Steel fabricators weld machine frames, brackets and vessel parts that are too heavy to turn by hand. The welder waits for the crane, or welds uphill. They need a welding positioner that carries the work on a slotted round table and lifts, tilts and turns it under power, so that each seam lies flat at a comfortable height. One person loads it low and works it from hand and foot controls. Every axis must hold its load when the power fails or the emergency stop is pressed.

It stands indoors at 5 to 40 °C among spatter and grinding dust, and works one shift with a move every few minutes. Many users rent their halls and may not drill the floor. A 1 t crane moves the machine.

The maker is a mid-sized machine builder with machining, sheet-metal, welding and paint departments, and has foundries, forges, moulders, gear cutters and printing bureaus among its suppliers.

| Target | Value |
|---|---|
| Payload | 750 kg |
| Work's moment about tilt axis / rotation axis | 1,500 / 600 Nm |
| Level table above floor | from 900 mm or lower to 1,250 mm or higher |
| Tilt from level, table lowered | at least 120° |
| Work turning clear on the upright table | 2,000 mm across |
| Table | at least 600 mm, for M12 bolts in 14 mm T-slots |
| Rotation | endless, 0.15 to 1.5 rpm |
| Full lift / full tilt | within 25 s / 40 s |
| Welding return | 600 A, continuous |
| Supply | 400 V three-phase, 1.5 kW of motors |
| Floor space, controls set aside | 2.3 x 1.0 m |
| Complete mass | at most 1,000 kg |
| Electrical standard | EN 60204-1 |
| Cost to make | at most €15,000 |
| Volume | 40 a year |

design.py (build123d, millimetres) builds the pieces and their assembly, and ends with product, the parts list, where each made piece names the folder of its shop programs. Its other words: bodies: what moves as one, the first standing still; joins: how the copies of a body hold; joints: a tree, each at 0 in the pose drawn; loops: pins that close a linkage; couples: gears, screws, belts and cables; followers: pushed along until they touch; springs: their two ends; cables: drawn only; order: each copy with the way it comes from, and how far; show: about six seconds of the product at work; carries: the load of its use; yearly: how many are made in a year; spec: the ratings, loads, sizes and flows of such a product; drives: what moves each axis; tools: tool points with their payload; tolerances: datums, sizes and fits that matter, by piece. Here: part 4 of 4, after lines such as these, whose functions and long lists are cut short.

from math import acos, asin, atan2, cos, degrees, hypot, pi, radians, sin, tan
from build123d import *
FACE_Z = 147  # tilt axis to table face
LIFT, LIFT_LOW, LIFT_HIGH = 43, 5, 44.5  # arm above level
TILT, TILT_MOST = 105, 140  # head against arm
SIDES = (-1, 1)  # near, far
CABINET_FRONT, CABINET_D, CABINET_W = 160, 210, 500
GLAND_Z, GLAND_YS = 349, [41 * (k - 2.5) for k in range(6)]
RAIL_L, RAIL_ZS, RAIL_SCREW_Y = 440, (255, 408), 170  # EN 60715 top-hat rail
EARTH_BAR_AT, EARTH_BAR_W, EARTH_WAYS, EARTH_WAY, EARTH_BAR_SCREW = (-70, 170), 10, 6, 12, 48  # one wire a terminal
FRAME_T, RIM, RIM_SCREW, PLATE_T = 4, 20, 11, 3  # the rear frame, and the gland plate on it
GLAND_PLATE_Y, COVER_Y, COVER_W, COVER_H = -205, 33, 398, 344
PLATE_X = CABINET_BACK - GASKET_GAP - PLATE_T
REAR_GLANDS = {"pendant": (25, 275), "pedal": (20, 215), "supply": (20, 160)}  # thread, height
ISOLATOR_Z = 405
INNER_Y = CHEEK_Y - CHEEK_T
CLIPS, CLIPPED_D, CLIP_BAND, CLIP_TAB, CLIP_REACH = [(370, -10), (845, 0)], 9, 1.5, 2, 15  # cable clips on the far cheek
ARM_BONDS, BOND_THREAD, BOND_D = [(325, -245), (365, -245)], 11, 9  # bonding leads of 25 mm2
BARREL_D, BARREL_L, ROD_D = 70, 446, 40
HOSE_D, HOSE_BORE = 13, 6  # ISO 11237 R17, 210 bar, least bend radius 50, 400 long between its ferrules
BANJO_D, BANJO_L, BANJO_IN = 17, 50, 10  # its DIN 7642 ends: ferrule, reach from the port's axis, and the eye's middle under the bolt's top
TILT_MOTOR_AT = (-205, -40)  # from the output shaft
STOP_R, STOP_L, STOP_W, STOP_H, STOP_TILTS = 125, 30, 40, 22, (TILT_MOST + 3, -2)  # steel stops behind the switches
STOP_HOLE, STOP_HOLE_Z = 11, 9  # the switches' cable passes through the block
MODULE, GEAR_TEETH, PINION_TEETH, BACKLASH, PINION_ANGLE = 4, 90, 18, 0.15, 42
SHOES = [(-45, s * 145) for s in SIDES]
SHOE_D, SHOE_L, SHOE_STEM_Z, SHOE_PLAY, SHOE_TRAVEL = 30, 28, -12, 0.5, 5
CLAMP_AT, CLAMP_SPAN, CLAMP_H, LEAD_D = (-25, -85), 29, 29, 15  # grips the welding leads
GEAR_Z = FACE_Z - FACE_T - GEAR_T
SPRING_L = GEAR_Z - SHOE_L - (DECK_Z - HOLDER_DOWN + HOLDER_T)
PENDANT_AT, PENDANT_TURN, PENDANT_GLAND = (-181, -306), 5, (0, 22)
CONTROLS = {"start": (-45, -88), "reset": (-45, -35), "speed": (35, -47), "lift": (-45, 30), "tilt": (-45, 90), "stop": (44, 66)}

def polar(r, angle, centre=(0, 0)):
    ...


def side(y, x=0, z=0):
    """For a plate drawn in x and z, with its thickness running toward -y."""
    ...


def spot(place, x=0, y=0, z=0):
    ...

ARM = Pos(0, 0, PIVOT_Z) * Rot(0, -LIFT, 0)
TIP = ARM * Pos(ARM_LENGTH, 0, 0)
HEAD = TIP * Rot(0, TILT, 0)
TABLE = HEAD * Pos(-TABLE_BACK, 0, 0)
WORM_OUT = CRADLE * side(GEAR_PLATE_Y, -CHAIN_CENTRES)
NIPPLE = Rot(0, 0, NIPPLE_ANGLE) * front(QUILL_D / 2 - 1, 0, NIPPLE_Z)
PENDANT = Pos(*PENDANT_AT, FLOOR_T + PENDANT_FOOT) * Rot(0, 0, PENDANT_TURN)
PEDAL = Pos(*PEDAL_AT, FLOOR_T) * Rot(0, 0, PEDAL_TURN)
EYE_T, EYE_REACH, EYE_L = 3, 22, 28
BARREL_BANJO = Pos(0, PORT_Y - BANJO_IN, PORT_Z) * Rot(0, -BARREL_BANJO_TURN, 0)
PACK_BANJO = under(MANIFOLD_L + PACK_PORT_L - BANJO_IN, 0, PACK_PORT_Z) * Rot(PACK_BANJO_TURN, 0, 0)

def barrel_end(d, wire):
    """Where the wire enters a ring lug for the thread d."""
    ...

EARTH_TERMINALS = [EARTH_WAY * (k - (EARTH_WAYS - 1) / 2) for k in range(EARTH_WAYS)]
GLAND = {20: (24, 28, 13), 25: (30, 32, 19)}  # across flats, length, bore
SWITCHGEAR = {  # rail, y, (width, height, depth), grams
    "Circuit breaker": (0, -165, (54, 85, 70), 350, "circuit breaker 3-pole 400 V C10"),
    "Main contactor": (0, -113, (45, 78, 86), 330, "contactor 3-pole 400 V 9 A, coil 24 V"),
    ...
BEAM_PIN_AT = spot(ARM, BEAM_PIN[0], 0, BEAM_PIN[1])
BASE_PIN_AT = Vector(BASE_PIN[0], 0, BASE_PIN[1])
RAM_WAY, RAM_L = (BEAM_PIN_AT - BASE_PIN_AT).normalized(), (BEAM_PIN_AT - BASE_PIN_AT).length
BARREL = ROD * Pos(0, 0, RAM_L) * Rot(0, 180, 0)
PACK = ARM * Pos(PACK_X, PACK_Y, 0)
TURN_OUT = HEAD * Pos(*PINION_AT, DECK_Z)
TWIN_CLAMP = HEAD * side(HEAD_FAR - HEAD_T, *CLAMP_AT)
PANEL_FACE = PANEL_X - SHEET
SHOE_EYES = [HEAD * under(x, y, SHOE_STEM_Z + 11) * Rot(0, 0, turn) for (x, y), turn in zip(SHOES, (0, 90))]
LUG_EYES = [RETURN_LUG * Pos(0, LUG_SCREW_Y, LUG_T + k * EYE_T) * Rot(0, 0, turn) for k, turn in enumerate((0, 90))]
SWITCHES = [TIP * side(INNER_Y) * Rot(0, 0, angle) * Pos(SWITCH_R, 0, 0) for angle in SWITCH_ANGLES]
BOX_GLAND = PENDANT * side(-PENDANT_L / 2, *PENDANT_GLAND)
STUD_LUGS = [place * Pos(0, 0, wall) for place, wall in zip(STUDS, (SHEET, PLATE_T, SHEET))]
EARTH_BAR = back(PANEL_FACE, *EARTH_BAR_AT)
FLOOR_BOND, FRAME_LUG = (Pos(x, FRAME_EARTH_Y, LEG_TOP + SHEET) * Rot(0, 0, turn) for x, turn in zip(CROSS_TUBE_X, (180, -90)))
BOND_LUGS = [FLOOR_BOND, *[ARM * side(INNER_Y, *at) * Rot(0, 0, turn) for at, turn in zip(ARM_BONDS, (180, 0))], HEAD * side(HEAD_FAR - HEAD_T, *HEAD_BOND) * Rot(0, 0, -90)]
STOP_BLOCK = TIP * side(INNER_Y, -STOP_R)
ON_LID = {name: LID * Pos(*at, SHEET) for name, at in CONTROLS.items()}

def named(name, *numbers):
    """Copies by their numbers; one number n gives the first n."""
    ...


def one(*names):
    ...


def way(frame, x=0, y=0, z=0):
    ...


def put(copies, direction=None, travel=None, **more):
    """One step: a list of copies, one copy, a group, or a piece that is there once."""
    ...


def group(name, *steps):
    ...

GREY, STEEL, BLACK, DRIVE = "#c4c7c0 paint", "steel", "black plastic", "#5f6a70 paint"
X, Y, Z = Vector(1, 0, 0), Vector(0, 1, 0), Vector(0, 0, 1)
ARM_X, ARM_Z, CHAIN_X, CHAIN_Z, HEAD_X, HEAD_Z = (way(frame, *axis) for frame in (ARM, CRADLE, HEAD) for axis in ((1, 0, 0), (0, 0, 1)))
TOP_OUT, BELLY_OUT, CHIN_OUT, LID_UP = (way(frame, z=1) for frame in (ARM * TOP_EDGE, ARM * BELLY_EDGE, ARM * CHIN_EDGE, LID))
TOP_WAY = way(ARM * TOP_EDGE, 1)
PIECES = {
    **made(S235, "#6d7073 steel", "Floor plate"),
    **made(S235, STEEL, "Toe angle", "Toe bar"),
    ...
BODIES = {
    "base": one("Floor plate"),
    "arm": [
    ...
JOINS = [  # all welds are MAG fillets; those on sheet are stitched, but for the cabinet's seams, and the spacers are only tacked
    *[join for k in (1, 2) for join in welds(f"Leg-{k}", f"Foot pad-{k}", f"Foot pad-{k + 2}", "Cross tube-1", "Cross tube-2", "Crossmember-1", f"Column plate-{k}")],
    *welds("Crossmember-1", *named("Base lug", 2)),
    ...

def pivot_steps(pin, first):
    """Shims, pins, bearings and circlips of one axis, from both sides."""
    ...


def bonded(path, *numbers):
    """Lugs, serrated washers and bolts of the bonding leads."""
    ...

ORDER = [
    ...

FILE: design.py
    group("head",
          put("Deck"), put("Spindle tube", -HEAD_Z, 50), put("Near side", -Y, 40), put("Far side", Y, 40), put(one("Near rib", "Far rib"), -HEAD_Z, 150),
          put("Back wall", -HEAD_X, 40), put("Front wall", HEAD_X, 40), put(one("Tilt hub", "Tilt flag") + named("Stop lug", 2), Y, 50), put("Gear shield", HEAD_Z, 50),
          put("Grease nipple", way(TABLE * NIPPLE, z=1), 15), put(named("Sprocket dowel", 3), -Y, 40), put("Tilt sprocket", -Y, 40), put(named("Sprocket screw", 6), -Y, 100),
          put("Lead clamp", -HEAD_Z, 80), put("Clamp bolt", -Y, 50), *bonded([-20 * Y], 4),
          put(named("Shoe holder", 2), -HEAD_Z, 180), put(named("Holder washer", 4), -HEAD_Z, 40), put(named("Holder screw", 4), -HEAD_Z, 40),
          put(named("Shoe spring", 2), HEAD_Z, 80), put(named("Current shoe", 2), HEAD_Z, 110),
          put(named("Shoe nut", 2), -HEAD_Z, 30), put(named("Cable eye", 2), -HEAD_Z, 30), put(named("Shoe nut", 3, 4), -HEAD_Z, 30),
          put(one("Rotation gearmotor", "Rotation output"), -HEAD_Z, 260), put(named("Gearmotor screw", 5), HEAD_Z, 50),
          put("Pinion", HEAD_Z, 60), put("End washer", HEAD_Z, 30), put("Pinion bolt", HEAD_Z, 40),
          put(["Taper cup-1", "Taper cone-1"], HEAD_Z, 70), put("Lip seal", HEAD_Z, 30), put("@spindle", HEAD_Z, 220),
          put(["Taper cup-2", "Taper cone-2"], -HEAD_Z, 70), put("Sealing ring", -HEAD_Z, 40), put("Locknut", -HEAD_Z, 40),
          put("@guard", HEAD_Z, 90), put(named("Guard screw", 2), HEAD_Z, 30), put("Table gear", HEAD_Z, 90), put(named("Gear screw", 6), HEAD_Z, 60),
          put("Gear cover", HEAD_Z, 50), put(named("Gear cover screw", 4), HEAD_Z, 30)),
    put("@head", way(ARM * Rot(0, 25, 0), 1), 400), *pivot_steps("Tilt pin", 3),
    # with case, belly cover and lower hood off, the chain is led round the drive sprocket by hand from below, and closed above the cheek with the cradle slid forward
    put("Chain", in_place="wound"), put("Chain hood-1", -CHAIN_Z, 220), put(named("Hood screw", 2), -CHAIN_Z, 25),
    group("chain case", put("Case strip"), put("Case wall", Y, 30)),
    put("@chain case", TOP_WAY, 520), put("Case screw-1", TOP_OUT, 25), put(named("Case screw", 2, 3), CHIN_OUT, 25),
    put("Faceplate", HEAD_Z, 60), put(named("Faceplate screw", 6), HEAD_Z, 60),
    put("Top cover", TOP_OUT, 40), put(named("Top screw", 6), TOP_OUT, 25), put("Belly cover", BELLY_OUT, 120), put(named("Belly screw", 4), BELLY_OUT, 25),
    group("pendant lid",
          put("Pendant lid"), put([*named("Handle", 2), *named("Joystick", 2), *one("Start button", "Reset button", "Speed knob", "Emergency stop")], LID_UP, 60),
          put(named("Handle screw", 4) + named("Ring nut", 6), -LID_UP, 50)),
    group("pendant",
          put("Pendant box"), put("Gland M25-3", way(BOX_GLAND, z=1), 30), put("Gland nut M25-3", way(BOX_GLAND, z=-1), 20), put("@pendant lid", LID_UP, 70), put(named("Lid screw", 4), LID_UP, 25)),
    put("@pendant", path=[20 * Z, -320 * Y]), put(one("Foot switch", "Foot switch hood"), -Y, 100),
]


def run(body, frame, *corners):
    """A stretch of cable that lies on one body, by its corners."""
    return body, [corner if isinstance(corner, Vector) else spot(frame, *corner) for corner in corners]


def cable(d, finish, *runs, bend=4):
    """Corners are rounded to bend diameters where there is room; from one run to the next the cable hangs free."""
    through = []
    for body, points in runs:
        legs = [b - a for a, b in zip(points, points[1:])]
        room = [leg.length * (0.96 if k in (0, len(legs) - 1) else 0.48) for k, leg in enumerate(legs)]
        through.append([body, points[0], legs[0].normalized()])
        for k, corner in enumerate(points[1:-1]):
            before, after = legs[k].normalized(), legs[k + 1].normalized()
            lead = min(bend * d * tan(radians(before.get_angle(after)) / 2), room[k], room[k + 1])
            through += [[body, corner - before * lead, before], [body, corner + after * lead, after]]
        through.append([body, points[-1], legs[-1].normalized()])
    return {"d": d, "finish": finish, "through": through}


def fixed(*corners):
    return run("base", Location(), *corners)


def terminal(name, end, along=0, out=25):
    """A screw terminal on the top (1) or the underside (-1) of a unit on the rails."""
    rail, y, (_, height, _), *_ = SWITCHGEAR[name]
    return Vector(PANEL_FACE - out, y + along, RAIL_ZS[rail] + end * height / 2)


def bridge(a, b, z, finish="black plastic", d=4):
    """Wires between two terminals, by way of the level z."""
    return cable(d, finish, fixed(a, (a.X, a.Y, z), (b.X, b.Y, z), b))


def to_arm(k, *corners, source=()):
    """From the terminals, or from source, through gland k and in a loop up into the arm, where it keeps its lane as far as y is left open."""
    y, lane, row = GLAND_YS[k], BUNDLE_Y + 9 * k, terminal("Terminals", -1)
    start = fixed(*(source or [(row.X, y, row.Z), (row.X, y, GLAND_Z)]), (208, y, GLAND_Z), (222, (y + lane) / 2, 292), (258, lane, 292))
    return start, run("arm", ARM, *[corner if isinstance(corner, Vector) or len(corner) == 3 else (corner[0], lane, corner[1]) for corner in corners])


def mouth_loop(k):
    """Out over the belly's lip, and round toward the head."""
    y, grow = 120 + 16 * k, 8 * k
    return [(672, y, -186), (742, y, -312 - grow), (856 + grow, y + 8, -338 - grow), (900 + grow, y + 30, -252)]


def to_head(k, *corners):
    y = 185 + 19 * k
    return run("head", HEAD, (168, y, -118), (110, y, -114), *corners)


def clipped(k):
    """Straight through one of the clips on the far cheek."""
    x, z = CLIPS[k]
    return [(x + s * 40, INNER_Y - CLIP_BAND - CLIPPED_D / 2, z) for s in SIDES]


def lug_end(place, d, wire, ahead):
    """The end of a ring lug's barrel, and a point straight ahead of it."""
    return [spot(place, *(barrel_end(d, wire) + Vector(x, 0, 0))) for x in (0, ahead)]


def to_earth_bar(k, z, *corners, bend=4):
    """An earth wire that ends by itself in way k of the bar, from below."""
    end = spot(EARTH_BAR, -EARTH_TERMINALS[k], -EARTH_BAR_W / 2, EARTH_BAR_W / 2)
    return cable(4, EARTH, fixed(*corners, (end.X, end.Y, z), end), bend=bend)


def clamped(s):
    """Straight through the upper or the lower half of the twin clamp, toward the shoes."""
    return [spot(TWIN_CLAMP, x, s * CLAMP_SPAN / 2, LEAD_D) for x in (50, -120 + 5 * s)]


RUBBER, WIRE, CONTROL, EARTH, BUNDLE_Y = "black rubber", "black plastic", "#2446a8 plastic", "#9bbf2e plastic", -40
ROW_TOP, ROW_Y = terminal("Terminals", 1), SWITCHGEAR["Terminals"][1]
INSIDE, GLAND_Y = PLATE_X + 7, GLAND_PLATE_Y
PENDANT_Z, PEDAL_Z, SUPPLY_Z = (z for _, z in REAR_GLANDS.values())
EYE_ENDS = [[spot(place, EYE_REACH, 0, EYE_L + ahead) for ahead in (0, 70)] for place in SHOE_EYES + LUG_EYES]
CONDUIT_X = CABINET_FRONT + GLAND[25][1] - 4
RISER = [(172, -168), (182, -108), (232, -69)]

CABLES = [
    # supply, which runs on to the wall, pendant and foot switch; a cable's cores are drawn as one
    cable(12, "#ddd6c2 plastic", fixed((-1210, -475, 6), (-1000, -497, 6), (-720, -520, 6), (-520, -440, 6), (-470, -150, 6), (-290, -95, 24), (-190, -110, 140),
                                       (-135, GLAND_Y, SUPPLY_Z), (INSIDE, GLAND_Y, SUPPLY_Z)), bend=15),
    cable(18, "#a9aca6 plastic", fixed((INSIDE, GLAND_Y, PENDANT_Z), (-190, GLAND_Y, PENDANT_Z), (-365, -250, 255), (-405, -370, 110), (-410, -520, 45), (-290, -520, 34), (-312, -268, 24),
                                       (-440, -280, 16), (-420, -450, 9), (-320, -562, 9), spot(BOX_GLAND, z=120), spot(BOX_GLAND, z=-9)), bend=10),
    cable(6, "#55575a plastic", fixed((INSIDE, GLAND_Y, PEDAL_Z), (-150, GLAND_Y, PEDAL_Z), (-245, -165, 215), (-280, -180, 295), (-240, -255, 285), (-120, -295, 222), (-58, -335, 170),
                                      spot(PEDAL, -28, 0, 25), spot(PEDAL, 0, 0, 25)), bend=8),
    *[cable(2, colour, run("base", PENDANT, spot(BOX_GLAND, 2 * s, 0, -9), (2 * s, y - 2, PENDANT_GLAND[1]), spot(place, 6 * s, 0, -50), spot(place, 6 * s, 0, -40)))
      for place, (_, y) in zip(ON_LID.values(), CONTROLS.values()) for s, colour in zip(SIDES, (CONTROL, "red plastic"))],
    # in the cabinet
    cable(10, WIRE, fixed((INSIDE, GLAND_Y, SUPPLY_Z), (55, GLAND_Y, SUPPLY_Z), (55, GLAND_Y, ISOLATOR_Z), (PLATE_X + PLATE_T + 60, GLAND_Y, ISOLATOR_Z))),
    cable(9, CONTROL, fixed((INSIDE, GLAND_Y, PENDANT_Z), (0, GLAND_Y, PENDANT_Z), (0, -115, PENDANT_Z), (0, -115, 470), (ROW_TOP.X, -115, 470), (ROW_TOP.X, -115, ROW_TOP.Z))),
    cable(5, CONTROL, fixed((INSIDE, GLAND_Y, PEDAL_Z), (-15, GLAND_Y, PEDAL_Z), (-15, -90, PEDAL_Z), (-15, -90, 465), (ROW_TOP.X, -90, 465), (ROW_TOP.X, -90, ROW_TOP.Z))),
    cable(6, WIRE, fixed((-5, GLAND_Y + 24, ISOLATOR_Z), (-5, -148, ISOLATOR_Z), (ROW_TOP.X, -148, ISOLATOR_Z), terminal("Circuit breaker", 1, 17))),
    bridge(terminal("Circuit breaker", -1, 0, 45), terminal("Main contactor", -1, 0, 45), 190),
    cable(4, WIRE, fixed(terminal("Circuit breaker", -1, -15, 18), *[(PANEL_FACE - 18, y, z) for y, z in ((-180, 181), (240, 181), (240, 342), (113, 342))], terminal("Power supply", -1, 13, 18))),
    bridge(terminal("Main contactor", 1, 10, 50), terminal("Pump breaker", 1, -5, 50), 322),
    bridge(terminal("Pump breaker", 1, 10, 50), terminal("Tilt breaker", 1, -10, 50), 322),
    bridge(terminal("Tilt breaker", 1, 10, 50), terminal("Inverter", 1, -20, 50), 332),
    bridge(terminal("Pump breaker", -1, 0, 45), terminal("Pump contactor", -1, 0, 45), 190),
    bridge(terminal("Tilt breaker", -1, 0, 45), terminal("Tilt contactor", -1, 0, 45), 190),
    bridge(terminal("Pump contactor", 1, 0, 18), terminal("Terminals", -1, GLAND_YS[1] - ROW_Y + 6, 18), 325),
    bridge(terminal("Tilt contactor", 1, -15, 18), terminal("Terminals", -1, GLAND_YS[2] - ROW_Y + 6, 18), 335),
    bridge(terminal("Power supply", 1, -10, 35), terminal("Terminals", 1, 85, 30), 472, CONTROL),
    bridge(terminal("Safety relay", -1, 0, 40), terminal("Main contactor", 1, -10, 40), 328, CONTROL),
    bridge(terminal("Safety relay", 1, 0, 15), terminal("Terminals", 1, -30, 15), 475, CONTROL),
    bridge(terminal("Terminals", -1, 80, 30), terminal("Inverter", 1, -26, 30), 332, CONTROL),
    bridge(terminal("Pump contactor", 1, 14, 58), terminal("Terminals", -1, 27, 34), 345, CONTROL),
    bridge(terminal("Tilt contactor", 1, 15, 58), terminal("Terminals", -1, 63, 34), 358, CONTROL),

    # earth, each wire in its own way of the bar: shell, supply, gland plate, service cover, frame, and the motors' earth terminals
    to_earth_bar(0, 140, *lug_end(STUD_LUGS[0], 6, 4, 20)),
    to_earth_bar(1, 128, (INSIDE, GLAND_Y + 3, SUPPLY_Z), (-10, GLAND_Y + 3, SUPPLY_Z), (60, -150, 128)),
    to_earth_bar(2, 122, *lug_end(STUD_LUGS[1], 6, 4, 14), (-32, -150, 335), (-32, -150, 190), (40, -110, 122)),
    to_earth_bar(3, 135, *lug_end(STUD_LUGS[2], 6, 4, 25), (-25, 90, 190), (-10, 60, 140), (20, -30, 135), bend=8),
    to_earth_bar(4, 116, *lug_end(FRAME_LUG, 8, 4, 45)),
    to_earth_bar(5, 145, terminal("Terminals", -1, 96, 6), *[(PANEL_FACE - 6, y, z) for y, z in ((66, 335), (232, 335), (232, 145))]),
    cable(10, WIRE, fixed(terminal("Inverter", -1, 0, 85), (PANEL_FACE - 85, 186, 145), *[(PANEL_FACE - 110, GLAND_YS[5], z) for z in (145, GLAND_Z)], (CONDUIT_X, GLAND_YS[5], GLAND_Z))),
    # into the arm: lowering valve, pump motor, tilt motor, limit switches
    cable(8, BLACK, *to_arm(0, *RISER, (345, -69), (345, -75, -30), (345, -75, 25), spot(PACK, 168, -18, 25))),
    cable(8, BLACK, *to_arm(1, *RISER, (300, -10, -69), (342, 40, -72), (342, 100, -72), spot(PACK, 165, 115, -38))),
    cable(8, BLACK, *to_arm(2, (200, -250), spot(WORM_OUT, TILT_MOTOR_AT[0] - 38, TILT_MOTOR_AT[1] - 85, -168))),
    cable(CLIPPED_D, BLACK, *to_arm(4, RISER[0], (180, -125), (180, 250, -125), *clipped(0), (470, 245, 20), (750, 245, 40), *clipped(1),
                                    *[spot(STOP_BLOCK, x, 0, STOP_HOLE_Z) for x in (-STOP_L / 2, 38)], spot(SWITCHES[1], 8, 40, 8), spot(SWITCHES[1], 8, 20, 8))),
    cable(5, BLACK, run("arm", ARM, spot(SWITCHES[1], -7, 20, 8), *[spot(TIP * side(INNER_Y), *polar(79, angle), 8) for angle in (150, 180, 210, 240)], spot(SWITCHES[0], -7, -20, 8)), bend=12),
    cable(HOSE_D, RUBBER, run("arm", ARM, spot(PACK * PACK_BANJO, z=BANJO_L), spot(PACK * PACK_BANJO, z=192), (420, 70, -206)),
          run("barrel", BARREL * BARREL_BANJO, (0, 0, BANJO_L + 20), (0, 0, BANJO_L)), bend=6),
    # bonding leads: frame to arm, and arm to head
    cable(BOND_D, BLACK, *to_arm(3, (200, -262), (205, 10, -262), (205, 240, -250), *lug_end(BOND_LUGS[1], 8, BOND_D, 70)[::-1],
                                 source=[*lug_end(FLOOR_BOND, 8, BOND_D, 64), (35, GLAND_YS[3], GLAND_Z)]), bend=5),
    cable(BOND_D, BLACK, run("arm", ARM, *lug_end(BOND_LUGS[2], 8, BOND_D, 45), (470, 150, -238), (560, 122, -222), *mouth_loop(0)),
          run("head", HEAD, (168, 190, -132), *lug_end(BOND_LUGS[3], 8, BOND_D, 45)[::-1]), bend=9),
    # to the head: both welding leads, and the rotation motor in its conduit, whose ribs are drawn smooth
    cable(LEAD_D, RUBBER, run("arm", ARM, EYE_ENDS[2][0], spot(LUG_EYES[0], EYE_REACH, 0, 139), *mouth_loop(1)),
          to_head(1, *clamped(-1), (-150, 123, -99), *EYE_ENDS[1][::-1]), bend=7),
    cable(LEAD_D, RUBBER, run("arm", ARM, EYE_ENDS[3][0], spot(LUG_EYES[1], EYE_REACH, 0, 122), *mouth_loop(2)),
          to_head(2, *clamped(1), (-140, 110, -72), (-115, 30, -112), (-90, -90, -112), *EYE_ENDS[0][::-1]), bend=7),
    cable(16, "#33363a plastic", fixed((CONDUIT_X, GLAND_YS[5], GLAND_Z), (240, GLAND_YS[5], GLAND_Z), (275, 108, 170), (400, 118, 105), (520, 130, 150), (570, 136, 225)),
          run("arm", ARM, (680, 166, -325), (705, 167, -302)),  # it only drapes past the arm's mouth
          run("head", HEAD, (185, 170, -137), (100, 170, -94), (88, 38, -100)), bend=7),
]

product = {
    "name": "Welding positioner 750 kg",
    "yearly": 40,
    "pieces": PIECES,
    "bodies": BODIES,
    "joins": JOINS,
    "joints": [
        # the cylinder's own ends stop the lift, within 0.4 degrees of this range
        {"name": "lift", "type": "hinge", "on": "base", "moves": "arm", "at": ARM.position, "axis": -Y, "range": [LIFT_LOW - LIFT, LIFT_HIGH - LIFT]},
        {"name": "barrel", "type": "hinge", "on": "arm", "moves": "barrel", "at": BEAM_PIN_AT, "axis": Y},
        {"name": "stroke", "type": "slide", "on": "barrel", "moves": "rod", "at": BASE_PIN_AT + RAM_WAY * (RAM_L - BARREL_L), "axis": -RAM_WAY},
        {"name": "tilt", "type": "hinge", "on": "arm", "moves": "head", "at": TIP.position, "axis": Y, "range": [-TILT, TILT_MOST - TILT]},
        {"name": "tilt shaft", "type": "hinge", "on": "arm", "moves": "tilt shaft", "at": WORM_OUT.position, "axis": Y},
        {"name": "rotation", "type": "hinge", "on": "head", "moves": "table", "at": TABLE.position, "axis": HEAD_Z},
        {"name": "pinion", "type": "hinge", "on": "head", "moves": "pinion", "at": TURN_OUT.position, "axis": HEAD_Z},
        # a shoe also rises 10 mm as it wears, and only its lead keeps it from turning
        *[{"name": f"shoe {k}", "type": "slide", "on": "head", "moves": f"shoe {k}", "at": spot(HEAD, *at, GEAR_Z - SHOE_L / 2), "axis": HEAD_Z, "range": [-SHOE_TRAVEL, 0]}
          for k, at in enumerate(SHOES, 1)],
    ],
    "followers": [{"joint": f"shoe {k}", "between": [f"Current shoe-{k}", "Table gear-1"], "toward": 1} for k in (1, 2)],
    "loops": [{"between": ["rod", "base"], "at": BASE_PIN_AT, "axis": Y}],
    "couples": [
        {"follows": "tilt shaft", "drive": "tilt", "between": ["Drive sprocket-1", "Tilt sprocket-1"], "belt": "Chain-1"},
        {"follows": "pinion", "drive": "rotation", "ratio": -GEAR_TEETH / PINION_TEETH, "between": ["Pinion-1", "Table gear-1"]},
    ],
    "springs": [{"copy": f"Shoe spring-{k}", "from": ["head", spot(HEAD, *at, GEAR_Z - SHOE_L - SPRING_L)], "to": [f"shoe {k}", spot(HEAD, *at, GEAR_Z - SHOE_L)]} for k, at in enumerate(SHOES, 1)],
    "drives": [
        # 100 bar on the 60 mm bore, 130 at the relief valve, on a lever of 0.456 m at the top and 0.554 m at the bottom;
        # weight lowers it through the flow regulator, as fast as the pump raises it, and the check valve is its brake
        {"joint": "lift", "by": one("Cylinder barrel", "Cylinder rod"), "rated": 12900, "peak": 16700, "speed": 1.8, "brake": True},
        # 2.5 N m x 1000 x 0.37 x 21/11 x 0.97; the work's 1500 N m and the head's own 165 pull the chain with 19.5 kN, and steel stops lie 2 and 3 degrees beyond the range
        {"joint": "tilt", "by": one("Tilt gearmotor", "Tilt output"), "rated": 1710, "peak": 2680, "speed": 4.4, "brake": True},
        # 2.5 N m x 140 x 0.48 x 90/18 x 0.97
        {"joint": "rotation", "by": one("Rotation gearmotor", "Rotation output"), "rated": 810, "peak": 1200, "speed": 12, "brake": True},
    ],
    # the load chart: weight x (147 mm + height of its centre, and 85 mm across) within 1500 N m of tilt, weight x eccentricity within 600 N m
    "tools": [{"on": "Faceplate-1", "at": spot(TABLE, z=FACE_Z), "payload_kg": 750}],
    "carries": [{"on": one("Faceplate"), "newtons": 7360}],
    # 400 V, three phases, 10 A: white supply cable 5G2.5, isolator, circuit breaker, main contactor.
    # 24 V, 2.5 A: from the power supply behind the circuit breaker; it feeds coils, valve, pendant and switches.
    # Pump motor, 1.9 A: pump breaker, pump contactor, cable 4G1.5 through the second gland.
    # Lowering valve, 24 V 0.8 A: lift joystick, cable 3G1 through the first gland.
    # Tilt motor, 1.1 A, and its brake, which is fed from the motor's terminals: tilt breaker, reversing contactor, cable 4G1.5 through the third gland.
    # Rotation motor, 1.1 A, and its brake: inverter (1.5 A, 2.3 A peak) and its brake relay, screened hybrid cable in the conduit.
    # Tacho: the inverter's feedback input, by a screened pair of its own in the hybrid cable.
    # Limit switches: each drops one coil of the reversing contactor, cable through the fifth gland.
    # Buttons, joysticks and speed knob: terminals, grey cable 18G1. Foot switch: the inverter's run input, lead 3G0.75.
    # Emergency stop: two channels in the grey cable to the safety relay, which drops the main contactor and the valve's 24 V; all brakes then close.
    # Earth: a bar on the panel, and from it one wire each to shell, gland plate, service cover and frame, on bare seats under serrated washers.
    # Bonding leads of 25 mm2 bridge both pivots, through the fourth gland and the arm's mouth, so that stray welding current spares them and the motors' earth cores.
    "cables": CABLES,
    "order": ORDER,
    # their dowel holes are reamed through both pieces, screwed together
    "tolerances": {"together": [["Tilt sprocket", "Near side"], ["Spindle", "Table gear"]]},
    "show": [
        {"move": {"lift": LIFT_LOW - LIFT, "tilt": LIFT_LOW - TILT}, "seconds": 2},
        {"move": {"lift": -15, "tilt": 13}, "seconds": 1.8},
        {"move": {"rotation": 360}, "seconds": 2.4, "steady": True},
        {"move": {"lift": 0, "tilt": 0}, "seconds": 1},
    ],
    "spec": {
        "grams": 870000,
        "volts": 400,
        "watts": 1500,
        "loads": [{"joint": "tilt", "newton_metres": 1500}, {"joint": "rotation", "newton_metres": 600}],
    },
}
